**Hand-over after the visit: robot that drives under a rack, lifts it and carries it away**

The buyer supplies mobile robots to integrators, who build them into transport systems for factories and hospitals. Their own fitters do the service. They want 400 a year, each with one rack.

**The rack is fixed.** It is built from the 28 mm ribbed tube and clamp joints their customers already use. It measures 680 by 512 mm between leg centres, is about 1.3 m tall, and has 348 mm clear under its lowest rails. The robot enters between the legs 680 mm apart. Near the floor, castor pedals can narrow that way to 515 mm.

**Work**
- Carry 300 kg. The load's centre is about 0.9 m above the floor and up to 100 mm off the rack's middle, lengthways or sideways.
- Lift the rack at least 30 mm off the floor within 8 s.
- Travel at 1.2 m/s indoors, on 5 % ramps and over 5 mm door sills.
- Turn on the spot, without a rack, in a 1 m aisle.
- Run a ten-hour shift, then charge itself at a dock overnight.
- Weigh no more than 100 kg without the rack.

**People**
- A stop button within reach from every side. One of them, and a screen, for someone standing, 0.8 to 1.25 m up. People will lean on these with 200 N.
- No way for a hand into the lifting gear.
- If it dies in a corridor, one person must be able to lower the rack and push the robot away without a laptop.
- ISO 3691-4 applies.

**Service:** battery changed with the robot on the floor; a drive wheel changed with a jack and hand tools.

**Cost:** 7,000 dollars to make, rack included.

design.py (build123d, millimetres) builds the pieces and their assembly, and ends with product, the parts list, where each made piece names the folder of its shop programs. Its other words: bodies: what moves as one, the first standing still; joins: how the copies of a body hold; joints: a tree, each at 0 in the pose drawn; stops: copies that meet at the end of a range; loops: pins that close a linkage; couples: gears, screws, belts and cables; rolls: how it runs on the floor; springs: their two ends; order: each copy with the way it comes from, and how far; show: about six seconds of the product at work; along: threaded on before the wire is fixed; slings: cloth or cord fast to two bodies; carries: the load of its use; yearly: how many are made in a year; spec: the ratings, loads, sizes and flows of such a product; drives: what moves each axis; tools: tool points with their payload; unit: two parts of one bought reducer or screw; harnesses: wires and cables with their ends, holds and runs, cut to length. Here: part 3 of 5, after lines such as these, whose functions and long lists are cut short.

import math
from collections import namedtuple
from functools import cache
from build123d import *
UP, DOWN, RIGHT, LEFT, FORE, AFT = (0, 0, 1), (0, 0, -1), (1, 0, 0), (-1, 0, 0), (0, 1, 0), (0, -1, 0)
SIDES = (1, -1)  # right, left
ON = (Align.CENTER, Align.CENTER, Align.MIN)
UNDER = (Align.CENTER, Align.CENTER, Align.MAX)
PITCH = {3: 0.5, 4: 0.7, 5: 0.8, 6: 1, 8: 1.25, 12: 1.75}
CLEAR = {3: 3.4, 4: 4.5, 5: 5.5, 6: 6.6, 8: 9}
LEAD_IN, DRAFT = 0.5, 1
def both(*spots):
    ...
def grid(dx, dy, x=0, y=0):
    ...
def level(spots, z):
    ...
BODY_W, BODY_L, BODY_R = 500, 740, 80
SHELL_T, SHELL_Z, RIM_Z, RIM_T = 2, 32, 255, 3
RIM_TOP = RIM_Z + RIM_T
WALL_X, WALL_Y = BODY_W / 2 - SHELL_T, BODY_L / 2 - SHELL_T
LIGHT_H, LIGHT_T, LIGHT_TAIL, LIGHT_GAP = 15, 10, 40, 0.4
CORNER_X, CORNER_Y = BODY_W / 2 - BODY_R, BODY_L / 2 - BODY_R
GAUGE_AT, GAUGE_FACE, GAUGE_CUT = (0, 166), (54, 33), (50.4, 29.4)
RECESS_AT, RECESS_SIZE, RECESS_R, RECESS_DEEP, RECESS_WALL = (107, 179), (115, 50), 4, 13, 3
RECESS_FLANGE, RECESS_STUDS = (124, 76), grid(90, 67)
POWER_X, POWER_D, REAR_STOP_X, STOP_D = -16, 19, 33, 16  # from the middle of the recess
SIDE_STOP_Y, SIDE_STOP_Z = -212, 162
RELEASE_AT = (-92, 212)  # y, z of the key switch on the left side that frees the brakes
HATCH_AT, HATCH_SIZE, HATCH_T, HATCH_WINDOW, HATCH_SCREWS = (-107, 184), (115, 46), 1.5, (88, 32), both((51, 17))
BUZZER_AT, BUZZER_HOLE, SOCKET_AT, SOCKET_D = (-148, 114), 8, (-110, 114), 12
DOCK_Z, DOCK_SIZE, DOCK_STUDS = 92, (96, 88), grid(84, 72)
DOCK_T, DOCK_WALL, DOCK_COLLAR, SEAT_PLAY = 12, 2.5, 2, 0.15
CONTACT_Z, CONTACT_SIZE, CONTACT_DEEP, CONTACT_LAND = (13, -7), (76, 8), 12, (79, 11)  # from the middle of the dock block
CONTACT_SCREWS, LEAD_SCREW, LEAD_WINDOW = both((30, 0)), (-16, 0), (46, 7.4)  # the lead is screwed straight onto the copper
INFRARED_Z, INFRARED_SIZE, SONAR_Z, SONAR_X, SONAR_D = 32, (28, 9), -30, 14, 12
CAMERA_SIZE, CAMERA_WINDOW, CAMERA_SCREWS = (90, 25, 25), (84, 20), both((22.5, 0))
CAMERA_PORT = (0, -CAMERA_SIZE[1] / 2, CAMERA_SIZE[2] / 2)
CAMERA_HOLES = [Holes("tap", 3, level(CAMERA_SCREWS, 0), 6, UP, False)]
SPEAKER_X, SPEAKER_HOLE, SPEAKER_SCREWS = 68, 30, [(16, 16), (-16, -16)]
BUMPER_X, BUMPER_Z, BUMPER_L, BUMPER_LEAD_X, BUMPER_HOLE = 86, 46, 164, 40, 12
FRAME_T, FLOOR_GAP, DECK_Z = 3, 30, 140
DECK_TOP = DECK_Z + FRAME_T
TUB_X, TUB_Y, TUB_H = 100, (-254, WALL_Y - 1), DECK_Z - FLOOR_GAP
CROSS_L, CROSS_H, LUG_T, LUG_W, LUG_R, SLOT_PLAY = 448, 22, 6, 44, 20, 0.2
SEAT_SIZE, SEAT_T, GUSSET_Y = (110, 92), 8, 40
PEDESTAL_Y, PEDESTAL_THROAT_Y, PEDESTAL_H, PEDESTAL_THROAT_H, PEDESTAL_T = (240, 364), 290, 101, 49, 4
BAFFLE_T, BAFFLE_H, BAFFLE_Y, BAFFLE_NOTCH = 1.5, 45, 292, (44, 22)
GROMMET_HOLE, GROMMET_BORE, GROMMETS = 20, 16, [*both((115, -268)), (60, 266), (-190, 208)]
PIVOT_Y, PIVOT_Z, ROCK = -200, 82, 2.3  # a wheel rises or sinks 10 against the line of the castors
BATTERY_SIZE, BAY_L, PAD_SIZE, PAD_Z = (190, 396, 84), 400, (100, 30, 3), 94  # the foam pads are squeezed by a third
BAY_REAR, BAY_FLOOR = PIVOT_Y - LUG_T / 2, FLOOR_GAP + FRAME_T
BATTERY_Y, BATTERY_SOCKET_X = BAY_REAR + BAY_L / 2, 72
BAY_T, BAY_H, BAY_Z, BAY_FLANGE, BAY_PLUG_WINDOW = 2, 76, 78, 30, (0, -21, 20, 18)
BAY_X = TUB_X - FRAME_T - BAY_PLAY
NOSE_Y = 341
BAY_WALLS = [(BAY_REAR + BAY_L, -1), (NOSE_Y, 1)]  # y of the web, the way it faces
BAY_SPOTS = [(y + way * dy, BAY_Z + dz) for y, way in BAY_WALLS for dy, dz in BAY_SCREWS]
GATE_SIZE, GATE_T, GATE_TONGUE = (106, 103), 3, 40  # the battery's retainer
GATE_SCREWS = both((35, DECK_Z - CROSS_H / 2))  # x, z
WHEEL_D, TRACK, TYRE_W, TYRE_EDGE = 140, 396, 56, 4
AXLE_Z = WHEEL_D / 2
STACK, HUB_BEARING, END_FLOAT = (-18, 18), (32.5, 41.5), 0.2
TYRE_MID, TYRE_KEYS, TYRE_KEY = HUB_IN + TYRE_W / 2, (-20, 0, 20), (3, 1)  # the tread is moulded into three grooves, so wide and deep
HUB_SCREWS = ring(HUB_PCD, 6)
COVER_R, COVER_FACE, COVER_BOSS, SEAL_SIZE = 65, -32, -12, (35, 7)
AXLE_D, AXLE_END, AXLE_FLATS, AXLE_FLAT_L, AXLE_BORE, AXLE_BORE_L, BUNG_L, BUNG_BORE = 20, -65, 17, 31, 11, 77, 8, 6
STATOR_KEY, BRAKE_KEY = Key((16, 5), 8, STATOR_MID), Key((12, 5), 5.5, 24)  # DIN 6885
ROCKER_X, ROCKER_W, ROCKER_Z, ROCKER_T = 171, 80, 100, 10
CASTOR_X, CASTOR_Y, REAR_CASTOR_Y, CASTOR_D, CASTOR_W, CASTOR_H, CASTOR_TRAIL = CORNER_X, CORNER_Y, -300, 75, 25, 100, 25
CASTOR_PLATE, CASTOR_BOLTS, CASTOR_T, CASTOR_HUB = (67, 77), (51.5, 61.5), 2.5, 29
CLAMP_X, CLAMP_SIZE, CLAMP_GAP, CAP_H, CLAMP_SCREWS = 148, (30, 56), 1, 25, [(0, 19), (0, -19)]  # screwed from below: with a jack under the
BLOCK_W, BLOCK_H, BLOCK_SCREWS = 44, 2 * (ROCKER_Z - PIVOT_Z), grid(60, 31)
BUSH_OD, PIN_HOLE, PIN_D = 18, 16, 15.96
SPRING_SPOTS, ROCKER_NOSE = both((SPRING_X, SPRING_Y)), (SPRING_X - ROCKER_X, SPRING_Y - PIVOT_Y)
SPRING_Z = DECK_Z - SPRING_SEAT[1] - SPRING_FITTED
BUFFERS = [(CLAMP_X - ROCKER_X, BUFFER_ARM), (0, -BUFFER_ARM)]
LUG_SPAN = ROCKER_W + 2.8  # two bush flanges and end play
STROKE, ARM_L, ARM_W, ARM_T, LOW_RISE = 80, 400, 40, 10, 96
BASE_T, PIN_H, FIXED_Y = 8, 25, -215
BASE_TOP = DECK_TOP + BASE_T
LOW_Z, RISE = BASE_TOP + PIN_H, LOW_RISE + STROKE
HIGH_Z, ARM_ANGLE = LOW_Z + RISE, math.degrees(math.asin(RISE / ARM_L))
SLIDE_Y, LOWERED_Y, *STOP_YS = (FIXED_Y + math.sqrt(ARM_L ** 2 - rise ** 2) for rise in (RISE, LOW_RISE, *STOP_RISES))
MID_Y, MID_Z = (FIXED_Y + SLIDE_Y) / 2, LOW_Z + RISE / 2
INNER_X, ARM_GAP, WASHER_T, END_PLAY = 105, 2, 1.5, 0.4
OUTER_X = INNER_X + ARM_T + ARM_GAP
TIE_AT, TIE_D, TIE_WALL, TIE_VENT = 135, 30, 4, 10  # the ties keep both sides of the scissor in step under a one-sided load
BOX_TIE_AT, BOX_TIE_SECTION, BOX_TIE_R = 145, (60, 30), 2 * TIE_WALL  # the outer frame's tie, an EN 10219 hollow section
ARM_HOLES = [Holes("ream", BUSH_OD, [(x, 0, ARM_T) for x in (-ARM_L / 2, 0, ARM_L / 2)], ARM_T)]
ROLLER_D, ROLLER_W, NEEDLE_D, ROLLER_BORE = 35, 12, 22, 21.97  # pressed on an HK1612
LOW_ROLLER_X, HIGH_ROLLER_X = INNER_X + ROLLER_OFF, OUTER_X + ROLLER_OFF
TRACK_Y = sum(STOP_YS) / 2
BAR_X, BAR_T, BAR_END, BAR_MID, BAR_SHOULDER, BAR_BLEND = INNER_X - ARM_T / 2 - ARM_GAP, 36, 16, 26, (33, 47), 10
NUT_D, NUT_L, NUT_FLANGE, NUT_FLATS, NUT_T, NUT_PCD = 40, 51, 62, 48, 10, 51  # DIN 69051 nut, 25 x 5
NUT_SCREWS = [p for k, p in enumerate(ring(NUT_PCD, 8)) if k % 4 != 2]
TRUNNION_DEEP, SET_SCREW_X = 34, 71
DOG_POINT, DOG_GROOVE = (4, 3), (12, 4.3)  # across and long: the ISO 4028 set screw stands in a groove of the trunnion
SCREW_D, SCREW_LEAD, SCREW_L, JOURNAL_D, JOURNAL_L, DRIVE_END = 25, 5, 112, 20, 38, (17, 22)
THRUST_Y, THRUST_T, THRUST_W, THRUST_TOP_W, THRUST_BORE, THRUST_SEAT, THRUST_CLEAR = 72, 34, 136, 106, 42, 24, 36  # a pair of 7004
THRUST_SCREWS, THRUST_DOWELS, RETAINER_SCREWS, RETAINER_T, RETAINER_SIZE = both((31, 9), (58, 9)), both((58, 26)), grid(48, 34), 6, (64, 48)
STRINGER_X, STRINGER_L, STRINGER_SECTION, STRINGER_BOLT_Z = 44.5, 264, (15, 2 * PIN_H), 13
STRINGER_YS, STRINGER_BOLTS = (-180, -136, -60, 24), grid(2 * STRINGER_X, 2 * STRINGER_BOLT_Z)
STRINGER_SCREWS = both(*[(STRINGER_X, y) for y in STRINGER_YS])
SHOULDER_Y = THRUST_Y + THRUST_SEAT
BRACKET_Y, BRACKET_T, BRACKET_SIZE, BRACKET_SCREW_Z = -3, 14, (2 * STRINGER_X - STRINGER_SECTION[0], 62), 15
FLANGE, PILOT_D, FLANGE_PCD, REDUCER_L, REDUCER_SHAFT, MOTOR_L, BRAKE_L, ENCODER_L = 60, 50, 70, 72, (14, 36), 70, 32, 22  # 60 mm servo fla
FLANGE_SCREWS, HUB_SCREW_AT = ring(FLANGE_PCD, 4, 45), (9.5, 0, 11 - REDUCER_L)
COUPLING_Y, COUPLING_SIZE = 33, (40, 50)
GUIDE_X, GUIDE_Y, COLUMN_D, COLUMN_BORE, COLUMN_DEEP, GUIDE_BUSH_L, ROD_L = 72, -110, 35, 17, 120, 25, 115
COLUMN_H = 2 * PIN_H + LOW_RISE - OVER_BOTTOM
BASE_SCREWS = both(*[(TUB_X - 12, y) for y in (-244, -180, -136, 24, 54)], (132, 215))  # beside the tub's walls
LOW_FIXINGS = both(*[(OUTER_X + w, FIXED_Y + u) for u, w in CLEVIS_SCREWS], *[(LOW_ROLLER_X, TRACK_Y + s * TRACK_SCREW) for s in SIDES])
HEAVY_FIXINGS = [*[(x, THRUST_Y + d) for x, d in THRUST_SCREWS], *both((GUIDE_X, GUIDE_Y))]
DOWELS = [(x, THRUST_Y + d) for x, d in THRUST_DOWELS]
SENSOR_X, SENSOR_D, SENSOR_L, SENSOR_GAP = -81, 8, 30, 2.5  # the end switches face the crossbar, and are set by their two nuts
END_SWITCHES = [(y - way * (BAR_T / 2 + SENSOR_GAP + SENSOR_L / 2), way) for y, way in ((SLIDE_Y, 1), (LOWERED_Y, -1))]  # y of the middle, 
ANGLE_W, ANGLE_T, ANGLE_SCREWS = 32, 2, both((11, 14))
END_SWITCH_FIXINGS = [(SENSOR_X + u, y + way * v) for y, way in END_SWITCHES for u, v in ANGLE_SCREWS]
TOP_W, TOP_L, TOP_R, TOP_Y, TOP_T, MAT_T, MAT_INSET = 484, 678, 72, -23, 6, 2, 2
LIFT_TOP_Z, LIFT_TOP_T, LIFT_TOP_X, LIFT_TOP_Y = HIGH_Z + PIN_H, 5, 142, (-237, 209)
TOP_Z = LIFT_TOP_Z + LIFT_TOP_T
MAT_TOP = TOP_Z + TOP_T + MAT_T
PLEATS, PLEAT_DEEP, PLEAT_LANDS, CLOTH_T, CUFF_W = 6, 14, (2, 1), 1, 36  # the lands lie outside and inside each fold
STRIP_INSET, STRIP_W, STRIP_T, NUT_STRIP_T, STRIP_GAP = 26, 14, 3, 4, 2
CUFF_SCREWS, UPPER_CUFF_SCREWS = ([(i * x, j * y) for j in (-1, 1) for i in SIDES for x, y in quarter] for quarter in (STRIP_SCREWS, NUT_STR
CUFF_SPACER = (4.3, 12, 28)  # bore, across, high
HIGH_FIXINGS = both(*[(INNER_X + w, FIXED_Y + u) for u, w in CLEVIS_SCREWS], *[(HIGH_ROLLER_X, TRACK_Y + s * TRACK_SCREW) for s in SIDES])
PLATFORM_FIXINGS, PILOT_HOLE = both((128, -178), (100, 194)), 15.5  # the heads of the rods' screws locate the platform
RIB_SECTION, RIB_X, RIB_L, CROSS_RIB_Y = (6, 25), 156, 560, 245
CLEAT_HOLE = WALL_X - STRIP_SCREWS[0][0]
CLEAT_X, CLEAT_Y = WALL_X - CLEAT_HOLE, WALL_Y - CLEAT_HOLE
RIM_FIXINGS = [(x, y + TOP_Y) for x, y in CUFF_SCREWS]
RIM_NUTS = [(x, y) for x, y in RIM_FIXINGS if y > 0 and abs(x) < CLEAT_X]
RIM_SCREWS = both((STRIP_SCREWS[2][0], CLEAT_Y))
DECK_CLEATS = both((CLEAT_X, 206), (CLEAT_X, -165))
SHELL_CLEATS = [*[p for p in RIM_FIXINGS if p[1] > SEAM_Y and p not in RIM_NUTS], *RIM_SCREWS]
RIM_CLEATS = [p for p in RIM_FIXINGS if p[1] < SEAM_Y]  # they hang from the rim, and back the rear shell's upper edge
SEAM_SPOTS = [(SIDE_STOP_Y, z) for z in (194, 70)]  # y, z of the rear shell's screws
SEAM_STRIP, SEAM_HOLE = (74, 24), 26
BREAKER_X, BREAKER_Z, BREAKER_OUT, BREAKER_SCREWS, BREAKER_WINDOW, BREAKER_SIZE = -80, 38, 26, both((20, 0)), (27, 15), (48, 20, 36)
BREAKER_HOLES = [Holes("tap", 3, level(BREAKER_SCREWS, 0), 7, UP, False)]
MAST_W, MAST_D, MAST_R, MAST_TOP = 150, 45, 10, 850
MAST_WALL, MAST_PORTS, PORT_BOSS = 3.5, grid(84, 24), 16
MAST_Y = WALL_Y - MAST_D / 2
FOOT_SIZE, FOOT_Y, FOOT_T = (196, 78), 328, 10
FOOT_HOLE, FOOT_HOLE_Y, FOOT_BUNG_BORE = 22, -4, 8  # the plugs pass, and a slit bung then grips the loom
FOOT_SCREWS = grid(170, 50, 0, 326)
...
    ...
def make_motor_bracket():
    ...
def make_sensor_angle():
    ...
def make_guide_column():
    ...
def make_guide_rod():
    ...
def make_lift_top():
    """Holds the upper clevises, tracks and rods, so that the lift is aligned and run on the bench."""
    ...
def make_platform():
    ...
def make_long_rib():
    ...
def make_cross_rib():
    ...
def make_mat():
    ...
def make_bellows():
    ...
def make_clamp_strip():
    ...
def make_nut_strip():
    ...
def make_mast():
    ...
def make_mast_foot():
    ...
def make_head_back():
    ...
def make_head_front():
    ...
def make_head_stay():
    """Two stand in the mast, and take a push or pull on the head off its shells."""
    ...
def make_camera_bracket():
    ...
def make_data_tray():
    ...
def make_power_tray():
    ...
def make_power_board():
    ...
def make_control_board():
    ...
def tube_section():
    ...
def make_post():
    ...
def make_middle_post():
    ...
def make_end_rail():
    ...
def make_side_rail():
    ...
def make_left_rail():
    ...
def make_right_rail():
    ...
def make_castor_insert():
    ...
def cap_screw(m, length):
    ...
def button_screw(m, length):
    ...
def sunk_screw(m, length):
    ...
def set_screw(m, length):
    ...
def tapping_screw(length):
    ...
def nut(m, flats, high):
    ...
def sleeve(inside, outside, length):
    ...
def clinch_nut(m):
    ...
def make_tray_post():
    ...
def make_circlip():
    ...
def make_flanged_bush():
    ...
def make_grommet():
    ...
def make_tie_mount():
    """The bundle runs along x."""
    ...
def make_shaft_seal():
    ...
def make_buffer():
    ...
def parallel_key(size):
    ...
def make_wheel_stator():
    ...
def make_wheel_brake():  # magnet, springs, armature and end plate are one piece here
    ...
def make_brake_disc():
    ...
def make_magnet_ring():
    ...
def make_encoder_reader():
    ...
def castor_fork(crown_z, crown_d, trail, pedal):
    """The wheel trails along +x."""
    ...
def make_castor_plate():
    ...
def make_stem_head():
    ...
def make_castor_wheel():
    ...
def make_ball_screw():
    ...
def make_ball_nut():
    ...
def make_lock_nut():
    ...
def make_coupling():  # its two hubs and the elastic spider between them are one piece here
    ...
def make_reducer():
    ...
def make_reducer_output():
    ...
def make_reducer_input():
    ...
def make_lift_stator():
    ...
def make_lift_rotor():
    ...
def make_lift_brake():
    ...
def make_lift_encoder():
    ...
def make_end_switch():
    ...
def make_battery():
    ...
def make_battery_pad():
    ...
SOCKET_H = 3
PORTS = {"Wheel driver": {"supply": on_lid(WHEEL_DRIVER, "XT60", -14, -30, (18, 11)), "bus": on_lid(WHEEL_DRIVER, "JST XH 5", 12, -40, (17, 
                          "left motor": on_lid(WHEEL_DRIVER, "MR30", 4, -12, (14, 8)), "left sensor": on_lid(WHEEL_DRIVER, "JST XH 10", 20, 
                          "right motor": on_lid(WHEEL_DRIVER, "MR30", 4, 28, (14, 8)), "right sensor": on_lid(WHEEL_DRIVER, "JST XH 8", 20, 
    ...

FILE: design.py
def cased(unit, sockets=(), radius=3):
    wide, long, high = unit.size
    with BuildPart() as case:
        with BuildSketch():
            RectangleRounded(wide, long, radius)
        extrude(amount=high)
        with BuildSketch():
            RectangleRounded(max(wide, 2 * unit.ears[0][0] + 9), max(long, 2 * unit.ears[0][1] + 9), 3)
            circles(unit.ears, CLEAR[3])
        extrude(amount=EAR_T)
        for socket in sockets:
            with Locations(place(*socket.at, socket.out)):
                Box(*socket.size, SOCKET_H, align=ON)
    return case.part


CONTACTOR_STUDS, RING_T = both((10, 0)), 0.8


def make_contactor():
    with BuildPart() as contactor:
        add(cased(CONTACTOR, radius=18))
        with Locations(*level(CONTACTOR_STUDS, CONTACTOR.size[2])):
            disc(10, 0, SOCKET_H)
            disc(4, 0, 10)
    return contactor.part


def make_router():
    """Its service sockets face the hatch; its two aerials reach up into the bellows."""
    wide, long, high = ROUTER.size
    with BuildPart() as router:
        add(cased(ROUTER, PORTS["Router"].values()))
        with Locations(*both((18, -long / 2, high - 10))):
            Box(15, 24, 13, mode=Mode.SUBTRACT)
        with Locations(*both((27, 17, high))):
            disc(10, 0, 22)
            disc(8, 0, 100)
    return router.part


def make_scanner():
    with BuildPart() as scanner:
        add(cased(SCANNER, PORTS["Laser scanner"].values(), 8))
        disc(50, 0, 41)
        fillet(scanner.edges().sort_by(Axis.Z)[-1], 4)
    return scanner.part


def usb_mouth(at):
    with BuildSketch(Plane(at, RIGHT, FORE)) as mouth:
        SlotOverall(8.4, 2.6)  # USB-C
    return mouth.sketch


@cache
def make_camera():
    with BuildPart() as camera:
        with BuildSketch():
            SlotOverall(*CAMERA_SIZE[:2])
        extrude(amount=CAMERA_SIZE[2])
        with Locations(*[(x, 0, CAMERA_SIZE[2]) for x in (-30, -8, 18, 32)]):
            Hole(4.5, 0.6)
        cut_holes(CAMERA_HOLES)
        extrude(usb_mouth(CAMERA_PORT), amount=6.5, mode=Mode.SUBTRACT)
    return camera.part


def make_screen():
    with BuildPart() as screen:
        Box(*SCREEN_SIZE, align=UNDER)
        with BuildSketch():
            RectangleRounded(*SCREEN_GLASS[:2], 6)
        extrude(amount=SCREEN_GLASS[2])
        with Locations((0, 20, -SCREEN_SIZE[2])):
            Box(60, 50, 9, align=UNDER)
        extrude(usb_mouth(SCREEN_PORT), amount=6.5, mode=Mode.SUBTRACT)
    return screen.part


def make_speaker():
    with BuildPart() as speaker:
        with BuildSketch():
            RectangleRounded(40, 40, 4)
            circles(grid(32, 32), CLEAR[3])
        extrude(amount=2)
        disc(34, 0, 6)
        disc(24, -10, 0)
        with Locations(*both((5, 0, -10))):
            Box(2.8, 0.5, 5, align=UNDER)
        with Locations((0, 0, 6)):
            Cone(6, 15, 3, align=UNDER, mode=Mode.SUBTRACT)
    return speaker.part


def make_bumper():
    with BuildPart() as strip:
        Box(BUMPER_L, 20, 8, align=ON)
        fillet(strip.edges().group_by(Axis.Z)[-1], 6)
        with Locations((BUMPER_LEAD_X, 0)):  # socket
            Box(8, 6, 6, align=UNDER)
    return strip.part


STOP_DEEP, POWER_DEEP, STOP_TABS, TAB_L = 22, 30, grid(8, 7), 5


def switch_tabs(deep):
    with Locations(*level(STOP_TABS, -deep)):
        Box(2.8, 0.5, TAB_L, align=UNDER)


def make_stop_body():
    with BuildPart() as body:
        disc(20, 0, 5)
        disc(STOP_D, -11, 0)
        disc(STOP_D - 1.5, -STOP_DEEP, 0)
        bore(10.2, -4, 5)
        switch_tabs(STOP_DEEP)
    return body.part


def make_stop_head():
    with BuildPart() as head:
        disc(30, 9, 20)
        fillet(head.edges().sort_by(Axis.Z)[-1], 5)
        disc(10, 0, 9)
    return head.part


def make_release_switch():
    with BuildPart() as body:
        disc(19, 0, 3)
        chamfer(body.edges().sort_by(Axis.Z)[-1], 1)
        disc(STOP_D, -11, 0)
        disc(STOP_D - 1.5, -STOP_DEEP, 0)
        bore(11.2, -9, 3)
        switch_tabs(STOP_DEEP)
    return body.part


def make_release_barrel():
    with BuildPart() as barrel:
        disc(11, -8.9, 3)
        Box(1.8, 6, 16, mode=Mode.SUBTRACT)  # keyway
    return barrel.part


def make_power_switch():
    with BuildPart() as body:
        disc(22, 0, 2)
        chamfer(body.edges().sort_by(Axis.Z)[-1], 1)
        disc(POWER_D, -16, 0)
        disc(17, -POWER_DEEP, 0)
        bore(14.7, -5, 2)
        switch_tabs(POWER_DEEP)
    return body.part


PH_SOCKETS = {"Battery display": (3, place(0, 0, -18, DOWN)), "Infrared receiver": (3, place(10, 0, -3, DOWN)), "Sonar": (4, place(10, 0, -3, DOWN)), "Buzzer": (2, place(4, 0, -10.5, RIGHT))}  # pins, foot


def ph_socket(name):
    pins, foot = PH_SOCKETS[name]
    with Locations(foot):  # JST PH
        Box(2 * pins + 4, 5, SOCKET_H, align=ON)


def make_gauge():
    wide, high = (v - 0.4 for v in GAUGE_CUT)
    with BuildPart() as gauge:
        with BuildSketch():
            RectangleRounded(*GAUGE_FACE, 2)
        extrude(amount=2)
        with Locations((0, 0, 2)):
            Box(44, 23, 1, mode=Mode.SUBTRACT)
        Box(wide, high, 18, align=UNDER)
        ph_socket("Battery display")
        for s in SIDES:  # spring catches
            with Locations((s * (wide / 2 - 2), 0, -1)):
                Box(1.6, high, 14, align=UNDER, mode=Mode.SUBTRACT)
            with BuildSketch(Plane.XZ):
                with BuildLine():
                    Polyline((s * wide / 2, -SHELL_T - 0.1), (s * (wide / 2 + 0.8), -SHELL_T - 0.1), (s * wide / 2, -8), close=True)
                make_face()
            extrude(amount=6, both=True)
    return gauge.part


def make_charging_socket():
    with BuildPart() as socket:
        disc(15, 0, 2)
        disc(SOCKET_D, -12, 0)
        bore(9.6, -6, 2)
        with Locations(*both((2.7, 0))):
            disc(1.5, -16, 0)
    return socket.part


def make_breaker():
    with BuildPart() as breaker:
        Box(*BREAKER_SIZE, align=ON)
        with BuildSketch(Plane.XZ):  # the rocker, switched on
            Polygon((-12, 0), (-12, -3), (0, -4), (12, -8), (12, 0), align=None)
        extrude(amount=6.5, both=True)
        with Locations(*both((14, 0, BREAKER_SIZE[2]))):
            Box(6.3, 0.8, 8, align=ON)
        cut_holes(BREAKER_HOLES)
    return breaker.part


def make_buzzer():
    with BuildPart() as buzzer:
        disc(17, -8, 0)
        bore(3, -2, 0)
        ph_socket("Buzzer")
    return buzzer.part


def make_infrared_receiver():
    with BuildPart() as receiver:
        with BuildSketch():
            SlotOverall(*INFRARED_SIZE)
        extrude(amount=DOCK_T + SHELL_T)
        Box(38, 16, 3, align=UNDER)
        ph_socket("Infrared receiver")
    return receiver.part


def make_sonar():
    with BuildPart() as sonar:
        Box(46, 20, 3, align=UNDER)
        ph_socket("Sonar")
        with Locations(*both((SONAR_X, 0))):
            disc(SONAR_D, 0, DOCK_T + SHELL_T)
    return sonar.part


LED_TAIL, LED_T, LED_SOCKET = 30, 3, (6, 8, 12)
LED_MID = BODY_R - LIGHT_T - LED_SOCKET[0] / 2
LED_PORTS = [place(LED_MID, -LED_TAIL, 0, AFT, UP), place(-LED_TAIL, LED_MID, 0, LEFT, UP)]  # a socket at each end


def make_led_strip():
    with BuildPart() as strip:
        extrude(corner_band(BODY_R - LIGHT_T, LED_T, LED_TAIL), amount=5, both=True)
        with Locations(*LED_PORTS):
            Box(LED_SOCKET[2], *LED_SOCKET[:2], align=UNDER)
    return strip.part


# Bought rack fittings

def make_rack_joint():
    """Its claws hook a rib of the tube that runs along x; its screw closes claws and collar."""
    with BuildPart() as joint:
        disc(JOINT_D, *JOINT_COLLAR)
        with Locations((0, 0, 9.5)):
            Box(TUBE_D, 17, JOINT_COLLAR[0] - 9, align=ON)
        with Locations(place(0, 0, JOINT_SEAT + 2, FORE)):
            Cylinder(4, JOINT_D + 3)
        bore(TUBE_D, JOINT_SEAT, JOINT_COLLAR[1])
        extrude(Plane.YZ * tube_section(), amount=JOINT_D, both=True, mode=Mode.SUBTRACT)
        Cylinder(TUBE_BORE / 2 + 0.5, JOINT_D, rotation=(0, 90, 0), mode=Mode.SUBTRACT)
    return joint.part


def make_post_cap():
    with BuildPart() as cap:
        disc(TUBE_D, 0, 3)
        fillet(cap.edges().sort_by(Axis.Z)[-1], 2)
        disc(TUBE_BORE + 0.04, -12, 0)
    return cap.part


# Places

def spots(points, z, up=UP):
    return [place(x, y, z, up) for x, y in points]


def within(frames, places):
    return [frame * p for frame in frames for p in places]


def rear(x, z, inward=0):
    """On the rear face, with z pointing out of it."""
    return place(x, inward - BODY_L / 2, z, AFT)


def cleat_place(x, y, z, up=UP):
    inward = Vector(-math.copysign(1, x), 0) if abs(x) == CLEAT_X else Vector(0, -math.copysign(1, y))
    return place(*(Vector(x, y, z) - inward * CLEAT_HOLE), up, tuple(inward))


def clips(pins, name):
    return within(pins, [place(0, 0, s * GRIPS[name] / 2, (0, 0, s)) for s in SIDES])


def rails(name):
    return [place(*start, way, RIGHT if way == UP else UP) * Pos(0, 0, JOINT_SEAT) for kind, start, way in RAILS if kind == name]


def strips(z, t):
    return [place(0, TOP_Y, z + t * (i != j), (0, 0, i * j), (i, 0, 0)) for j in (-1, 1) for i in SIDES]


BATTERY_PADS = [place(0, BATTERY_Y + s * BATTERY_SIZE[1] / 2, PAD_Z, (0, s, 0)) for s in SIDES]
WHEELS = [place(s * TRACK / 2, 0, AXLE_Z, (s, 0, 0), (0, s, 0)) for s in SIDES]
PIVOTS = [place(s * ROCKER_X, PIVOT_Y, PIVOT_Z, RIGHT) for s in SIDES]
CASTOR_SPOTS = [*both((CASTOR_X, REAR_CASTOR_Y)), *both((CASTOR_X, CASTOR_Y))]
CASTORS = spots(CASTOR_SPOTS, CASTOR_H)
FORKS = [p * Rot(0, 0, -90) for p in CASTORS]
ARMS = [*[place(s * OUTER_X, MID_Y, MID_Z, RIGHT) * Rot(0, 0, ARM_ANGLE) for s in SIDES], *[place(s * INNER_X, MID_Y, MID_Z, RIGHT) * Rot(0, 0, 180 - ARM_ANGLE) for s in SIDES]]
CLEVISES = [*[place(s * OUTER_X, FIXED_Y, LOW_Z, RIGHT) for s in SIDES], *[place(s * INNER_X, FIXED_Y, HIGH_Z, RIGHT, AFT) for s in SIDES]]
TRACKS = [*[place(s * LOW_ROLLER_X, TRACK_Y, LOW_Z, RIGHT) for s in SIDES], *[place(s * HIGH_ROLLER_X, TRACK_Y, HIGH_Z, RIGHT, AFT) for s in SIDES]]
ROLLERS = [place(s * x, SLIDE_Y, z, (s, 0, 0)) for x, z in ((LOW_ROLLER_X, LOW_Z), (HIGH_ROLLER_X, HIGH_Z)) for s in SIDES]
TRUNNIONS = [p * Pos(0, 0, ROLLER_W / 2 + END_PLAY) for p in ROLLERS[:2]]
CENTRE_SHAFT, ROLLER_SHAFT = place(0, MID_Y, MID_Z, RIGHT), place(0, SLIDE_Y, HIGH_Z, RIGHT)
WASHERS = [place(s * (x + (ARM_GAP - WASHER_T) / 2), y, z, (s, 0, 0)) for x, y, z in
           ((BAR_X, SLIDE_Y, LOW_Z), (INNER_X + ARM_T / 2, SLIDE_Y, LOW_Z), (INNER_X + ARM_T / 2, MID_Y, MID_Z), (OUTER_X + ARM_T / 2, SLIDE_Y, HIGH_Z)) for s in SIDES]
CROSSBAR, THRUST, REDUCER = place(0, SLIDE_Y, LOW_Z, FORE, LEFT), place(0, THRUST_Y, LOW_Z, AFT), place(0, BRACKET_Y, LOW_Z, FORE, LEFT)
SENSORS = [place(SENSOR_X, y, LOW_Z, (0, way, 0)) for y, way in END_SWITCHES]
MOTOR = REDUCER * Pos(0, 0, -REDUCER_L)
RECESS, DOCK = rear(*RECESS_AT, SHELL_T), rear(0, DOCK_Z, SHELL_T)
HEAD = Pos(0, MAST_Y, MAST_TOP)
SCREEN = HEAD * Location(SCREEN_PLANE)
CAMERAS = [place(0, NOSE_Y, BAY_Z, FORE, LEFT), HEAD * Location(CAMERA_PLANE)]
FRAME_MOUNTS = {"right tub": place(TUB_X, -112, 100, RIGHT), "left tub": place(-TUB_X, -112, 100, LEFT), "right tail": place(TUB_X, -228, 100, RIGHT), "left tail": place(-TUB_X, -228, 100, LEFT),
                "front 1": place(120, 232, DECK_TOP), "front 3": place(-150, 232, DECK_TOP), "pedestal": place(30, 295, FOOT_Z - PEDESTAL_T, DOWN, (-1, 1, 0))}
TIE_MOUNTS = {**FRAME_MOUNTS, "panel": place(33, -WALL_Y, 198, FORE, UP), "dock": place(62, -WALL_Y, 95, FORE)}
PANEL_UNITS = {"Battery display": rear(*GAUGE_AT), "Infrared receiver": DOCK * Pos(0, INFRARED_Z, -DOCK_T), "Sonar": DOCK * Pos(0, SONAR_Z, -DOCK_T), "Buzzer": rear(*BUZZER_AT, SHELL_T)}
RELEASE = place(-BODY_W / 2, *RELEASE_AT, LEFT)
BUMPERS = [place(s * BUMPER_X, BODY_L / 2, BUMPER_Z, FORE, (s, 0, 0)) for s in SIDES]
TERMINALS = within([Pos(*CONTACTOR.at)], spots(CONTACTOR_STUDS, DECK_TOP + CONTACTOR.size[2] + SOCKET_H))
DOCK_TERMINALS = [DOCK * Pos(0, z) * place(*LEAD_SCREW, DOCK_WALL - DOCK_T, DOWN) for z in CONTACT_Z]
POWER_BUTTON = RECESS * Pos(POWER_X, 0, -RECESS_DEEP)
STOPS = [RECESS * Pos(REAR_STOP_X, 0, -RECESS_DEEP), *[place(s * BODY_W / 2, SIDE_STOP_Y, SIDE_STOP_Z, (s, 0, 0)) for s in SIDES], HEAD * Pos(*TOP_STOP) * Rot(DRAFT, 0, 0)]
STOP_PANELS = (RECESS_WALL, SHELL_T, SHELL_T, HEAD_WALL)
LIGHTS = [Pos(i * CORNER_X, j * CORNER_Y, RIM_Z - LIGHT_H) * Rot(0, 0, 90 * k) for k, (i, j) in enumerate(((1, 1), (-1, 1), (-1, -1), (1, -1)))]
RACK = Pos(*RACK_AT, MAT_TOP + TUBE_D / 2) * Rot(0, 0, RACK_SKEW)
RACK_FEET = within([RACK], spots(RACK_POSTS, -RACK_LEG))
RACK_FORKS = [p * Rot(0, 0, turn) for p, turn in zip(RACK_FEET, RACK_SWIVELS)]
RACK_JOINTS = [place(*(Vector(start) + Vector(way) * RAIL_SPANS[kind] * (s < 0)), tuple(s * v for v in way), RIGHT if way == UP else UP) for kind, start, way in RAILS for s in SIDES]
CASTOR_WHEELS = within(FORKS, [place(CASTOR_TRAIL, 0, CASTOR_D / 2 - CASTOR_H, FORE)])
RACK_WHEELS = within(RACK_FORKS, [place(STEM_TRAIL, 0, CASTOR_D / 2 - CASTOR_H, FORE)])


def copies(piece, places):
    return [p * piece for p in places]


if __name__ == "__main__":
    assembly = Compound(children=[
        Pos(0, 0, FLOOR_GAP) * make_tub(),  # Tub-1
        Pos(0, 0, DECK_Z) * make_deck(),  # Deck-1
        *copies(clinch_nut(6), spots(BASE_SCREWS + STRINGER_SCREWS, DECK_Z, DOWN)),  # Base nut
        *copies(clinch_nut(4), spots(DECK_NUTS, DECK_Z, DOWN)),  # Deck nut

        *copies(make_spring_seat(), spots(SPRING_SPOTS, DECK_Z)),  # Spring seat
        place(0, PIVOT_Y + LUG_T / 2, DECK_Z - CROSS_H / 2, AFT) * make_cross_member(),  # Cross member-1
        *copies(make_pivot_lug(), within(PIVOTS, [Pos(0, 0, LUG_SPAN / 2), Pos(0, 0, -LUG_SPAN / 2 - LUG_T)])),  # Pivot lug
        *copies(make_castor_seat(), [place(s * (TUB_X + SEAT_SIZE[0] / 2), CASTOR_Y, CASTOR_H, UP, (s, 0, 0)) for s in SIDES]),  # Castor seat
        *copies(make_gusset(), [place(x, y + FRAME_T / 2, (DECK_Z + CASTOR_H + SEAT_T) / 2, AFT) for x, y in grid(2 * TUB_X + SEAT_SIZE[0], 2 * GUSSET_Y, 0, CASTOR_Y)]),  # Gusset
        Pos(0, 0, DECK_TOP) * make_pedestal(),  # Pedestal-1
        *copies(clinch_nut(6), spots(FOOT_SCREWS, FOOT_Z - PEDESTAL_T, DOWN)),  # Pedestal nut
        Pos(0, 0, DECK_TOP) * make_baffle(),  # Baffle-1
        Pos(0, 0, DECK_TOP + BAFFLE_H) * make_scanner_lid(),  # Scanner lid-1
        *copies(make_grommet(), spots(GROMMETS, DECK_TOP)),  # Grommet
        *copies(make_tie_mount(), TIE_MOUNTS.values()),  # Tie mount
        *copies(make_bay_wall(), [place(0, y, BAY_Z, UP, (way, 0, 0)) for y, way in BAY_WALLS]),  # Bay wall
        *copies(clinch_nut(4), [place(s * (BAY_X - BAY_T), y, z, (-s, 0, 0)) for y, z in BAY_SPOTS for s in SIDES]),  # Bay nut
        *copies(button_screw(4, 8), [place(s * TUB_X, y, z, (s, 0, 0)) for y, z in BAY_SPOTS for s in SIDES]),  # Bay screw
        place(0, BAY_REAR, BAY_FLOOR, AFT) * make_battery_retainer(),  # Battery retainer-1
        *copies(button_screw(4, 10), [place(x, BAY_REAR - GATE_T, z, AFT) for x, z in GATE_SCREWS]),  # Battery screw
        Pos(0, BATTERY_Y, BAY_FLOOR) * make_battery(),  # Battery-1
        *copies(make_battery_pad(), BATTERY_PADS),  # Battery pad

        *copies(make_axle(), WHEELS),  # Axle
        *copies(parallel_key(STATOR_KEY.size), within(WHEELS, [key_place(STATOR_KEY)])),  # Stator key
        *copies(parallel_key(BRAKE_KEY.size), within(WHEELS, [key_place(BRAKE_KEY)])),  # Brake key
        *copies(sleeve(BUNG_BORE, AXLE_BORE + 1, BUNG_L), within(WHEELS, [Pos(0, 0, AXLE_END)])),  # Lead bung
        *copies(make_wheel_stator(), WHEELS),  # Wheel stator
        *copies(make_magnet_ring(), WHEELS),  # Wheel rotor
        *copies(make_encoder_reader(), WHEELS),  # Encoder reader
        *copies(sleeve(52.06, 60, 5), within(WHEELS, [Pos(0, 0, COVER_BOSS - 5)])),  # Encoder ring
        *copies(make_wheel_brake(), WHEELS),  # Wheel brake
        *copies(make_brake_disc(), WHEELS),  # Brake disc
        *copies(make_hub(), WHEELS),  # Hub
        *copies(make_hub_cover(), WHEELS),  # Hub cover
        *copies(make_tyre(), within(WHEELS, [Pos(0, 0, TYRE_MID)])),  # Tyre
        *copies(sleeve(20, 27, 12), within(WHEELS, [Pos(0, 0, COVER_BOSS - 12)])),  # Cover bearing inner
        *copies(sleeve(27.2, 42, 12), within(WHEELS, [Pos(0, 0, COVER_BOSS - 12)])),  # Cover bearing outer
        *copies(sleeve(15, 20.4, 9), within(WHEELS, [Pos(0, 0, HUB_BEARING[0])])),  # Hub bearing inner
        *copies(sleeve(20.6, 32, 9), within(WHEELS, [Pos(0, 0, HUB_BEARING[0])])),  # Hub bearing outer
        *copies(make_shaft_seal(), within(WHEELS, [Pos(0, 0, COVER_FACE)])),  # Hub seal
        *copies(sunk_screw(3, 12), within(WHEELS, spots(HUB_SCREWS, COVER_FACE, DOWN))),  # Hub screw
        *copies(make_rocker(), [place(s * ROCKER_X, PIVOT_Y, ROCKER_Z + ROCKER_T * (s < 0), (0, 0, s), (s, 0, 0)) for s in SIDES]),  # Rocker
        *copies(make_axle_clamp(), spots(both((CLAMP_X, 0)), AXLE_Z + CLAMP_GAP / 2, DOWN)),  # Axle clamp
        *copies(make_clamp_cap(), spots(both((CLAMP_X, 0)), AXLE_Z - CLAMP_GAP / 2)),  # Clamp cap
        *copies(cap_screw(8, 65), spots(both(*[(CLAMP_X, y) for _, y in CLAMP_SCREWS]), AXLE_Z - CLAMP_GAP / 2 - CAP_H, DOWN)),  # Clamp screw
        *copies(make_pivot_block(), spots(both((ROCKER_X, PIVOT_Y)), PIVOT_Z)),  # Pivot block
        *copies(cap_screw(6, 20), spots(both(*[(ROCKER_X + x, PIVOT_Y + y) for x, y in BLOCK_SCREWS]), ROCKER_Z + ROCKER_T)),  # Block screw
        *copies(make_flanged_bush(), within(PIVOTS, [place(0, 0, s * ROCKER_W / 2, (0, 0, s)) for s in SIDES])),  # Rocker bush
        *copies(make_rocker_pin(), PIVOTS),  # Rocker pin
        *copies(make_circlip(), clips(PIVOTS, "Rocker pin")),  # Rocker circlip
        *copies(make_buffer(), spots(both(*[(ROCKER_X + x, PIVOT_Y + y) for x, y in BUFFERS]), ROCKER_Z + ROCKER_T)),  # Buffer
        *copies(make_spring_cup(), spots(SPRING_SPOTS, SPRING_Z)),  # Spring cup
        *copies(make_rocker_spring(), spots(SPRING_SPOTS, SPRING_Z)),  # Rocker spring
        *copies(make_castor_plate(), CASTORS),  # Castor plate
        *copies(castor_fork(-8.2, 50, CASTOR_TRAIL, False), FORKS),  # Castor fork
        *copies(make_castor_wheel(), CASTOR_WHEELS),  # Castor wheel
        *copies(button_screw(8, 12), within(CASTORS, spots(grid(*CASTOR_BOLTS), -CASTOR_T, DOWN))),  # Castor screw

        Pos(0, 0, DECK_TOP) * make_lift_base(),  # Lift base-1
        *copies(cap_screw(6, 16), spots(BASE_SCREWS, BASE_TOP)),  # Base screw
        *copies(make_arm(), within(ARMS, [Pos(0, 0, -ARM_T / 2)])),  # Arm
        ARMS[0] * Pos(BOX_TIE_AT, 0, -OUTER_X) * make_outer_tie(),  # Outer tie-1
        ARMS[2] * Pos(TIE_AT, 0, -INNER_X) * make_inner_tie(),  # Inner tie-1
        *copies(sleeve(PIN_HOLE, BUSH_OD, ARM_T), within(ARMS, [Pos(x, 0, -ARM_T / 2) for x, _, _ in ARM_HOLES[0].spots])),  # Arm bush
        *copies(make_clevis(), CLEVISES),  # Clevis
        *copies(make_clevis_pin(), CLEVISES),  # Clevis pin
        *copies(make_circlip(), clips(CLEVISES, "Clevis pin")),  # Clevis circlip
        CENTRE_SHAFT * make_centre_shaft(),  # Centre shaft-1
        ROLLER_SHAFT * make_roller_shaft(),  # Roller shaft-1
        *copies(make_trunnion(), TRUNNIONS),  # Trunnion
        *copies(make_circlip(), [*TRUNNIONS, *clips([CENTRE_SHAFT], "Centre shaft"), *clips([ROLLER_SHAFT], "Roller shaft")]),  # Shaft circlip
        *copies(sleeve(PIN_HOLE + 0.2, 26, WASHER_T), WASHERS),  # Thrust washer
        *copies(make_roller(), ROLLERS),  # Roller
        *copies(sleeve(PIN_HOLE, NEEDLE_D, ROLLER_W), within(ROLLERS, [Pos(0, 0, -ROLLER_W / 2)])),  # Needle bearing
        *copies(make_track(), TRACKS),  # Track
        CROSSBAR * make_crossbar(),  # Crossbar-1
        *copies(set_screw(6, 10), spots(both((SET_SCREW_X, SLIDE_Y)), LOW_Z + DOG_GROOVE[0] / 2 + 10)),  # Trunnion screw
        CROSSBAR * Pos(0, 0, BAR_T / 2) * make_ball_nut(),  # Ball nut-1
        *copies(cap_screw(6, 20), within([CROSSBAR], spots(NUT_SCREWS, BAR_T / 2 + NUT_T))),  # Flange screw
        place(0, SHOULDER_Y, LOW_Z, FORE) * make_ball_screw(),  # Ball screw-1
        THRUST * make_thrust_block(),  # Thrust block-1
        *copies(sleeve(JOURNAL_D, 27, 12), within([THRUST], [Pos(0, 0, -24), Pos(0, 0, -12)])),  # Thrust bearing inner
        *copies(sleeve(27.2, THRUST_BORE, 12), within([THRUST], [Pos(0, 0, -24), Pos(0, 0, -12)])),  # Thrust bearing outer
        THRUST * make_lock_nut(),  # Lock nut-1
        THRUST * make_bearing_retainer(),  # Bearing retainer-1
        *copies(cap_screw(5, 16), within([THRUST], spots(RETAINER_SCREWS, RETAINER_T))),  # Retainer screw
        *copies(make_stringer(), spots(both((STRINGER_X, THRUST_Y)), LOW_Z)),  # Stringer
        *copies(cap_screw(8, 50), within([THRUST], spots(STRINGER_BOLTS, -THRUST_T, DOWN))),  # Stringer bolt
        *copies(cap_screw(6, 65), spots(STRINGER_SCREWS, LOW_Z + PIN_H)),  # Stringer screw
        *copies(sleeve(0, 8, 20), spots(DOWELS, DECK_TOP)),  # Dowel
        place(0, COUPLING_Y, LOW_Z, FORE, LEFT) * make_coupling(),  # Coupling-1
        REDUCER * make_motor_bracket(),  # Motor bracket-1
        REDUCER * make_reducer(),  # Reducer-1
        REDUCER * make_reducer_output(),  # Reducer output-1
        REDUCER * make_reducer_input(),  # Reducer input-1
        *copies(cap_screw(5, 20), within([REDUCER], spots(FLANGE_SCREWS, BRACKET_T))),  # Reducer screw
        MOTOR * make_lift_stator(),  # Lift stator-1
        MOTOR * make_lift_rotor(),  # Lift rotor-1
        MOTOR * make_lift_brake(),  # Lift brake-1
        MOTOR * make_lift_encoder(),  # Lift encoder-1
        *copies(cap_screw(5, 16), within([MOTOR], spots(FLANGE_SCREWS, -8, DOWN))),  # Motor screw
        *copies(make_guide_column(), spots(both((GUIDE_X, GUIDE_Y)), BASE_TOP)),  # Guide column
        *copies(sleeve(PIN_HOLE, BUSH_OD, GUIDE_BUSH_L), spots(both((GUIDE_X, GUIDE_Y)), BASE_TOP + COLUMN_H - GUIDE_BUSH_L)),  # Guide bush
        *copies(make_guide_rod(), spots(both((GUIDE_X, GUIDE_Y)), LIFT_TOP_Z)),  # Guide rod
        Pos(0, 0, LIFT_TOP_Z) * make_lift_top(),  # Lift top-1
        *copies(sunk_screw(6, 16), spots(HIGH_FIXINGS, TOP_Z)),  # Upper screw
        *copies(button_screw(8, 16), spots(both((GUIDE_X, GUIDE_Y)), TOP_Z)),  # Rod screw
        *copies(sunk_screw(6, 16), spots(LOW_FIXINGS, DECK_TOP, DOWN)),  # Lower screw
        *copies(sunk_screw(8, 20), spots(HEAVY_FIXINGS, DECK_TOP, DOWN)),  # Heavy screw
        *copies(cap_screw(5, 25), [place(s * (STRINGER_X + STRINGER_SECTION[0] / 2), BRACKET_Y + BRACKET_T / 2, LOW_Z + k * BRACKET_SCREW_Z, (s, 0, 0)) for k in SIDES for s in SIDES]),  # Bracket screw
        *copies(make_sensor_angle(), [place(SENSOR_X, y, BASE_TOP, UP, (way, 0, 0)) for y, way in END_SWITCHES]),  # Sensor angle
        *copies(make_end_switch(), SENSORS),  # End switch
        *copies(nut(SENSOR_D, 13, 3), within(SENSORS, [place(0, 0, s * ANGLE_T / 2, (0, 0, s)) for s in SIDES])),  # Sensor nut
        *copies(button_screw(3, 8), spots(END_SWITCH_FIXINGS, BASE_TOP + ANGLE_T)),  # End switch screw

        Pos(0, TOP_Y, TOP_Z) * make_platform(),  # Platform-1
        *copies(make_long_rib(), [place(s * RIB_X, TOP_Y, TOP_Z - RIB_SECTION[1] / 2, UP, FORE) for s in SIDES]),  # Long rib
        *copies(make_cross_rib(), [Pos(0, TOP_Y + s * CROSS_RIB_Y, TOP_Z - RIB_SECTION[1] / 2) for s in SIDES]),  # Cross rib
        *copies(sunk_screw(5, 12), spots(PLATFORM_FIXINGS, TOP_Z + TOP_T)),  # Platform screw
        Pos(0, TOP_Y, TOP_Z + TOP_T) * make_mat(),  # Mat-1
        Pos(0, TOP_Y, RIM_TOP) * make_bellows(),  # Bellows-1
        *copies(make_clamp_strip(), strips(RIM_TOP + CLOTH_T, STRIP_T)),  # Clamp strip
        *copies(make_nut_strip(), strips(TOP_Z - CLOTH_T - NUT_STRIP_T, NUT_STRIP_T)),  # Nut strip
        *copies(sleeve(*CUFF_SPACER), spots(RIM_FIXINGS, RIM_TOP + CLOTH_T + STRIP_T)),  # Cuff spacer
        *copies(button_screw(4, 40), spots(RIM_FIXINGS, RIM_TOP + CLOTH_T + STRIP_T + CUFF_SPACER[2])),  # Lower cuff screw
        *copies(sunk_screw(4, 20), within([Pos(0, TOP_Y)], spots(UPPER_CUFF_SCREWS, TOP_Z + TOP_T))),  # Upper cuff screw

        Pos(0, 0, SHELL_Z) * make_rear_shell(),  # Rear shell-1
        Pos(0, 0, SHELL_Z) * make_front_shell(),  # Front shell-1
        *copies(make_cleat(), [*[cleat_place(*p, RIM_Z) for p in RIM_CLEATS + SHELL_CLEATS], *[cleat_place(*p, DECK_TOP, DOWN) for p in DECK_CLEATS]]),  # Cleat
        *copies(clinch_nut(4), spots(RIM_CLEATS + SHELL_CLEATS, RIM_Z - SHELL_T, DOWN)),  # Cleat nut
        *copies(button_screw(4, 8), spots(DECK_CLEATS, DECK_TOP + SHELL_T)),  # Cleat screw
        *copies(make_seam_strip(), [place(s * (WALL_X - SHELL_T), y - SEAM_HOLE, z, (s, 0, 0)) for s in SIDES for y, z in SEAM_SPOTS]),  # Seam strip
        *copies(clinch_nut(4), [place(s * (WALL_X - SHELL_T), y, z, (-s, 0, 0)) for s in SIDES for y, z in SEAM_SPOTS]),  # Seam nut
        *copies(button_screw(4, 6), [place(s * BODY_W / 2, y, z, (s, 0, 0)) for s in SIDES for y, z in SEAM_SPOTS]),  # Seam screw
        Pos(0, 0, RIM_Z) * make_rim(),  # Rim-1
        *copies(clinch_nut(4), spots(RIM_NUTS, RIM_Z, DOWN)),  # Rim nut
        *copies(button_screw(4, 8), spots(RIM_SCREWS, RIM_TOP)),  # Rim screw
        *copies(make_light_guide(), LIGHTS),  # Light guide
        *copies(make_led_strip(), within(LIGHTS, [Pos(0, 0, LIGHT_H / 2)])),  # LED strip
        rear(*HATCH_AT) * make_hatch(),  # Hatch-1
        *copies(clinch_nut(4), within([rear(*HATCH_AT)], spots(HATCH_SCREWS, -SHELL_T, DOWN))),  # Hatch nut
        *copies(button_screw(4, 6), within([rear(*HATCH_AT)], spots(HATCH_SCREWS, HATCH_T))),  # Hatch screw
        RECESS * make_switch_recess(),  # Switch recess-1
        *copies(sleeve(0, 3, 8), within([RECESS], spots(RECESS_STUDS, SHELL_T, DOWN))),  # Recess stud
        *copies(nut(3, 5.5, 2.4), within([RECESS], spots(RECESS_STUDS, -RECESS_WALL, DOWN))),  # Recess nut
        DOCK * make_dock_block(),  # Dock block-1
        *copies(sleeve(0, 3, 8), within([DOCK], spots(DOCK_STUDS, SHELL_T, DOWN))),  # Dock stud
        *copies(nut(3, 5.5, 2.4), within([DOCK], spots(DOCK_STUDS, -DOCK_WALL, DOWN))),  # Dock nut
        *copies(make_charging_contact(), [DOCK * Pos(0, z, DOCK_WALL - DOCK_T) for z in CONTACT_Z]),  # Charging contact
        *copies(button_screw(3, 8), within([DOCK * Pos(0, z) for z in CONTACT_Z], spots(CONTACT_SCREWS, -DOCK_T, DOWN))),  # Contact screw
        *copies(button_screw(3, 6), within(DOCK_TERMINALS, [Pos(0, 0, RING_T)])),  # Terminal screw
        PANEL_UNITS["Infrared receiver"] * make_infrared_receiver(),  # Infrared receiver-1
        PANEL_UNITS["Sonar"] * make_sonar(),  # Sonar-1
        PANEL_UNITS["Battery display"] * make_gauge(),  # Battery display-1
        PANEL_UNITS["Buzzer"] * make_buzzer(),  # Buzzer-1
        rear(*SOCKET_AT) * make_charging_socket(),  # Charging socket-1
        rear(*SOCKET_AT) * place(0, 0, -SHELL_T, DOWN) * nut(SOCKET_D, 15, 2.5),  # Socket nut-1
        POWER_BUTTON * make_power_switch(),  # Power switch-1
        POWER_BUTTON * Pos(0, 0, -2.5) * sleeve(0, 14.5, 4.8),  # Power button-1
        POWER_BUTTON * place(0, 0, -RECESS_WALL, DOWN) * nut(POWER_D, 22, 2.5),  # Power switch nut-1
        *copies(make_stop_body(), STOPS),  # Stop switch
        *copies(make_stop_head(), STOPS),  # Stop button
        *copies(nut(STOP_D, 19, 2.5), [p * place(0, 0, -t, DOWN) for p, t in zip(STOPS, STOP_PANELS)]),  # Stop nut
        RELEASE * make_release_switch(),  # Release switch-1
        RELEASE * make_release_barrel(),  # Release barrel-1
        RELEASE * place(0, 0, -SHELL_T, DOWN) * nut(STOP_D, 19, 2.5),  # Release switch nut-1
        Pos(BREAKER_X, -WALL_Y, BREAKER_Z) * make_breaker_bracket(),  # Breaker bracket-1
        Pos(BREAKER_X, BREAKER_OUT - WALL_Y, BREAKER_Z + SHELL_T) * make_breaker(),  # Main switch-1
        *copies(button_screw(3, 8), within([Pos(BREAKER_X, BREAKER_OUT - WALL_Y)], spots(BREAKER_SCREWS, BREAKER_Z, DOWN))),  # Breaker screw
        *copies(make_bumper(), BUMPERS),  # Bumper strip

        Pos(0, MAST_Y, FOOT_Z) * make_mast_foot(),  # Mast foot-1
        *copies(sunk_screw(6, 20), spots(FOOT_SCREWS, MAST_Z)),  # Foot screw
        Pos(0, MAST_Y + FOOT_HOLE_Y, FOOT_Z) * sleeve(FOOT_BUNG_BORE, FOOT_HOLE + 2, FOOT_T),  # Foot bung-1
        Pos(0, MAST_Y, MAST_Z) * make_mast(),  # Mast-1
        *copies(cap_screw(8, 25), within([Pos(0, MAST_Y)], spots(MAST_PORTS, FOOT_Z, DOWN))),  # Mast bolt
        *copies(make_head_stay(), [HEAD * place(s * STAY_X - STAY_T / 2, 0, 0, RIGHT) for s in SIDES]),  # Head stay
        *copies(sunk_screw(4, 10), [HEAD * place(s * MAST_W / 2, y, z, (s, 0, 0)) for y, z in STAY_SCREWS for s in SIDES]),  # Stay screw
        HEAD * make_head_back(),  # Head back-1
        HEAD * make_head_front(),  # Head front-1
        *copies(tapping_screw(13), [HEAD * place(x, y + HEAD_WELL[2], z, FORE) for x, y, z in HEAD_SCREWS]),  # Head screw
        SCREEN * make_screen(),  # Touch screen-1
        HEAD * make_camera_bracket(),  # Camera bracket-1

        *copies(tapping_screw(9.5), [HEAD * place(x, y + HANGER_T, z, FORE) for x, y, z in HANGER_SCREWS]),  # Camera bracket screw
        *copies(make_camera(), CAMERAS),  # Depth camera
        *copies(button_screw(3, 6), within(CAMERAS[:1], spots(CAMERA_SCREWS, -BAY_T, DOWN))),  # Lower camera screw
        *copies(button_screw(3, 6), within(CAMERAS[1:], spots(CAMERA_SCREWS, -HANGER_T, DOWN))),  # Upper camera screw
        place(SPEAKER_X, NOSE_Y, BAY_Z, FORE) * make_speaker(),  # Speaker-1
        *copies(tapping_screw(6.5), [place(SPEAKER_X + x, NOSE_Y + 2, BAY_Z + z, FORE) for x, z in SPEAKER_SCREWS]),  # Speaker screw

        *copies(make_tray_post(), spots(TRAY_POSTS, DECK_TOP)),  # Tray post
        Pos(TRAY_X, TRAY_Y, TRAY_Z) * make_data_tray(),  # Data tray-1
        Pos(-TRAY_X, TRAY_Y, TRAY_Z) * make_power_tray(),  # Power tray-1
        *copies(button_screw(4, 8), spots(TRAY_POSTS, TRAY_TOP)),  # Tray screw
        *copies(sleeve(3, POST_HOLE, BOARD_POST), spots(ears(CONTROL_BOARD, POWER_BOARD), TRAY_Z)),  # Board standoff
        Pos(*CONTROL_BOARD.at, BOARD_Z) * make_control_board(),  # Control board-1
        Pos(*POWER_BOARD.at, BOARD_Z) * make_power_board(),  # Power board-1
        *copies(button_screw(3, 6), spots(ears(CONTROL_BOARD, POWER_BOARD), BOARD_Z + BOARD_T)),  # Board screw
        Pos(*COMPUTER.at, TRAY_TOP) * cased(COMPUTER, PORTS["Computer"].values()),  # Computer-1
        Pos(*WHEEL_DRIVER.at, TRAY_TOP) * cased(WHEEL_DRIVER, PORTS["Wheel driver"].values()),  # Wheel driver-1
        Pos(*LIFT_DRIVER.at, TRAY_TOP) * cased(LIFT_DRIVER, PORTS["Lift driver"].values()),  # Lift driver-1
        *copies(button_screw(3, 6), spots(ears(COMPUTER, WHEEL_DRIVER, LIFT_DRIVER), TRAY_TOP + EAR_T)),  # Shelf unit screw
        Pos(*CONTACTOR.at, DECK_TOP) * make_contactor(),  # Contactor-1
        *copies(nut(4, 7, 3.2), within(TERMINALS, [Pos(0, 0, RING_T)])),  # Terminal nut
        Pos(*SAFETY_RELAY.at, DECK_TOP) * cased(SAFETY_RELAY, PORTS["Safety relay"].values()),  # Safety relay-1
        Pos(*ROUTER.at, DECK_TOP) * make_router(),  # Router-1
        Pos(*SCANNER.at, DECK_TOP) * make_scanner(),  # Laser scanner-1
        *copies(button_screw(3, 6), spots(ears(*DECK_UNITS), DECK_TOP + EAR_T)),  # Deck unit screw
        place(*CHOPPER.at, DECK_Z, DOWN) * cased(CHOPPER),  # Brake chopper-1
        *copies(button_screw(3, 6), spots(ears(CHOPPER), DECK_Z - EAR_T, DOWN)),  # Chopper screw

        *copies(make_post(), within(RACK_FEET, [Pos(0, 0, INSERT_FLANGE)])),  # Post
        *copies(make_middle_post(), within([RACK], rails("Middle post"))),  # Middle post
        *copies(make_end_rail(), within([RACK], rails("End rail"))),  # End rail
        *copies(make_side_rail(), within([RACK], rails("Side rail"))),  # Side rail
        *copies(make_left_rail(), within([RACK], rails("Left rail"))),  # Left rail
        *copies(make_right_rail(), within([RACK], rails("Right rail"))),  # Right rail
        *copies(make_rack_joint(), within([RACK], RACK_JOINTS)),  # Rack joint
        *copies(make_post_cap(), within(RACK_FEET, [Pos(0, 0, INSERT_FLANGE + POST_L)])),  # Post cap
        *copies(make_castor_insert(), RACK_FEET),  # Castor insert
        *copies(make_stem_head(), RACK_FEET),  # Rack castor head
        *copies(castor_fork(-STEM_CUP - 0.2, STEM_HEAD, STEM_TRAIL, True), RACK_FORKS),  # Rack castor fork
        *copies(make_castor_wheel(), RACK_WHEELS),  # Rack castor wheel
    ])


# Parts list

def made(material, finish, *names, **more):
    return {name: {"folder": name.lower().replace(" ", "_"), "material": material, "finish": finish, **more} for name in names}


def standard(size, *names, **more):
    return {name: {"bought": size, **more} for name in names}


def unit(name, material, finish, grams, *threads, **more):
    return {"bought": name, "material": material, "finish": finish, "grams": grams, **({"threads": list(threads)} if threads else {}), **more}


def thread(male, d, z0, z1, pitch=None):
    return {"male": male, "d": d, "pitch": pitch or PITCH[d], "from": [0, 0, z0], "to": [0, 0, z1]}


def tapped(groups):
    return [{"male": False, "d": h.d, "pitch": PITCH[h.d], "from": p, "to": Vector(p) + Vector(h.along) * h.depth} for h in groups for p in h.spots]


STEEL, SHEET_ALU, ALU, FRAME_PAINT, WHITE, BLACK, RACK_ALU = "mild steel S235", "aluminium 5052-H32", "aluminium 6061-T6", "dark grey paint", "white paint", "black paint", "aluminium"
HUB_MOTOR = "frameless outer-rotor brushless motor 112 x 36, 36 V 170 W, 10 N m rated, 20 N m peak"
HUB_BRAKE = "flat spring-applied brake 96 x 16.5, bore 17, 12 N m, released by 24 V, 18 W to pull in and 4.5 W to hold"
WHEEL_ENCODER = "magnetic encoder ring and reader 60, bore 52, 4096 steps and three Hall tracks"
LIFT_MOTOR = "brushless servo motor 60 mm flange, 36 V 200 W, 3000 rpm, 0.64 N m, with encoder and 24 V spring-applied brake"
GEARBOX = "planetary reducer 60 mm, 25:1, 30 N m, input clamp collar for a 14 mm shaft"
BALL_SCREW = "ball screw and nut 25 x 5, thread 112 long, 16.9 kN dynamic, 44 kN static"
THRUST_BEARING = "angular contact ball bearing 7004-B, 20 x 42 x 12, 40 degrees"
CASTOR = "heavy-duty swivel castor, top plate 77 x 67, 75 x 25 polyurethane, 150 kg"
RACK_CASTOR = "swivel castor 75 x 25 polyurethane, 100 high, stem M12 x 25, brake pedal at most 82 from the stem's axis, 125 kg"
STOP = "low-profile emergency stop switch M16, mushroom 30, latching, two NC contacts 24 V 3 A"
PUSH_BUTTON = "stainless push-button switch M19 with 2.8 tabs, momentary, two NO contacts 24 V 1 A"
KEY_SWITCH = "key switch M16, one pole, three positions, the last with spring return, 24 V 3 A"

PIECES = {
    **made(STEEL, FRAME_PAINT, "Tub", "Deck", "Cross member", "Pivot lug", "Castor seat", "Gusset", "Pedestal", "Baffle", "Scanner lid"),
    **made(SHEET_ALU, WHITE, "Rear shell", "Front shell", "Rim", "Hatch", "Cleat", "Seam strip", "Breaker bracket"),
    **made(SHEET_ALU, "aluminium", "Bay wall", "Data tray", "Power tray", "Clamp strip", "Camera bracket", "Battery retainer", "Sensor angle"),
    **made("acrylic", "#9fd4ff plastic", "Light guide"),
    **made("ABS", "white plastic", "Switch recess", "Head back", "Head front"),
    **made("PC-ABS V0", "black plastic", "Dock block"),
    **made("copper", "nickel", "Charging contact"),
    **made("structural steel S355", "zinc steel", "Rocker", "Arm", "Bearing retainer", "Lift top"),
    **made(STEEL, "zinc steel", "Inner tie", "Outer tie", "Nut strip"),
    **made(ALU, "aluminium", "Pivot block", "Axle clamp", "Clamp cap", "Hub", "Hub cover", "Motor bracket", "Stringer", "Guide column", "Mast foot", "Head stay"),
    **made("aluminium 7075-T6", "aluminium", "Lift base"),
    **made("alloy steel 42CrMo4", "blackened steel", "Axle", "Crossbar", "Track"),
    **made("steel C45", "blackened steel", "Clevis", "Thrust block"),
    **made("hardened shaft steel", "bright steel", "Rocker pin", "Clevis pin", "Centre shaft", "Roller shaft", "Trunnion", "Guide rod"),
    **made("bearing steel 100Cr6", "bright steel", "Roller"),
    **made("TPU", "dark grey rubber", "Tyre"),  # polyurethane, 92 Shore A
    **made("rubber NR", "black rubber", "Mat"),
    **made("fabric", "black fabric", "Bellows"),  # PVC-coated polyester
    **made(ALU, BLACK, "Platform", "Long rib", "Cross rib"),
    **made("aluminium 6063-T6", WHITE, "Mast"),
    **made("FR4", "green", "Control board", "Power board"),
    **made("aluminium 6063-T6", RACK_ALU, "Post", "Middle post", "End rail", "Side rail", "Left rail", "Right rail"),
    **made(ALU, RACK_ALU, "Castor insert"),
    **made("spring steel", "blackened steel", "Rocker spring"), **made(ALU, "aluminium", "Spring cup"), **made(STEEL, FRAME_PAINT, "Spring seat"),
    "Rack joint": unit("die-cast claw clamp joint for 28 mm rack tube, with its screw", "aluminium A380", "grey steel", 38),
    "Post cap": unit("tube plug 28 mm", "PP", "grey plastic", 3),
    "Rack castor head": unit(RACK_CASTOR, "zinc steel", "zinc steel", 69, thread(True, 12, 0, 25)),
    "Rack castor fork": unit(RACK_CASTOR, "zinc steel", "zinc steel", 156),
    "Rack castor wheel": unit(RACK_CASTOR, "polyurethane", "dark grey plastic", 150),

    **standard("ISO4762 M6x16", "Base screw"), **standard("ISO4762 M5x16", "Motor screw", "Retainer screw"), **standard("ISO4762 M5x20", "Reducer screw"), **standard("ISO4762 M5x25", "Bracket screw"),
    **standard("ISO4762 M6x65", "Stringer screw"), **standard("ISO4762 M8x50", "Stringer bolt"), **standard("ISO7380 M8x16", "Rod screw"),
    **standard("ISO4762 M6x20", "Block screw", "Flange screw"), **standard("ISO4762 M8x25", "Mast bolt"), **standard("ISO4762 M8x65", "Clamp screw"),
    **standard("ISO7380 M3x6", "Board screw", "Shelf unit screw", "Deck unit screw", "Chopper screw", "Lower camera screw", "Upper camera screw", "Terminal screw"),
    **standard("ISO7380 M3x8", "Breaker screw", "Contact screw", "End switch screw"), **standard("ISO7380 M4x10", "Battery screw"), **standard("ISO10642 M4x10", "Stay screw"),
    **standard("ISO7380 M4x6", "Hatch screw"), **standard("ISO7380 M4x8", "Bay screw", "Cleat screw", "Rim screw", "Tray screw"), **standard("ISO7380 M4x40", "Lower cuff screw"),
    **standard("ISO7380 M8x12", "Castor screw"), **standard("ISO10642 M3x12", "Hub screw"), **standard("ISO10642 M4x20", "Upper cuff screw", finish="blackened steel"),
    **standard("ISO10642 M6x16", "Lower screw", "Upper screw"), **standard("ISO10642 M5x12", "Platform screw", finish="blackened steel"), **standard("ISO10642 M6x20", "Foot screw"),
    **standard("ISO10642 M8x20", "Heavy screw"), **standard("ISO7380 M4x6", "Seam screw", finish=WHITE),
    **standard("TAPPING 2.9x6.5", "Speaker screw"), **standard("TAPPING 2.9x9.5", "Camera bracket screw"), **standard("TAPPING 2.9x13", "Head screw"),
    **standard("ISO4032 M3", "Recess nut", "Dock nut"), **standard("ISO4032 M4", "Terminal nut"),
    **standard("CLINCH M4", "Bay nut", "Cleat nut", "Seam nut", "Rim nut", "Deck nut", "Hatch nut"), **standard("CLINCH M6", "Pedestal nut", "Base nut"), **standard("STANDOFF M3x10", "Board standoff"),
    **standard("STUD M3x8", "Recess stud", "Dock stud", finish=WHITE), **standard("ISO2338 8x20", "Dowel"),
    **standard("BEARING 6004", "Cover bearing inner", "Cover bearing outer"), **standard("BEARING 6002", "Hub bearing inner", "Hub bearing outer"),
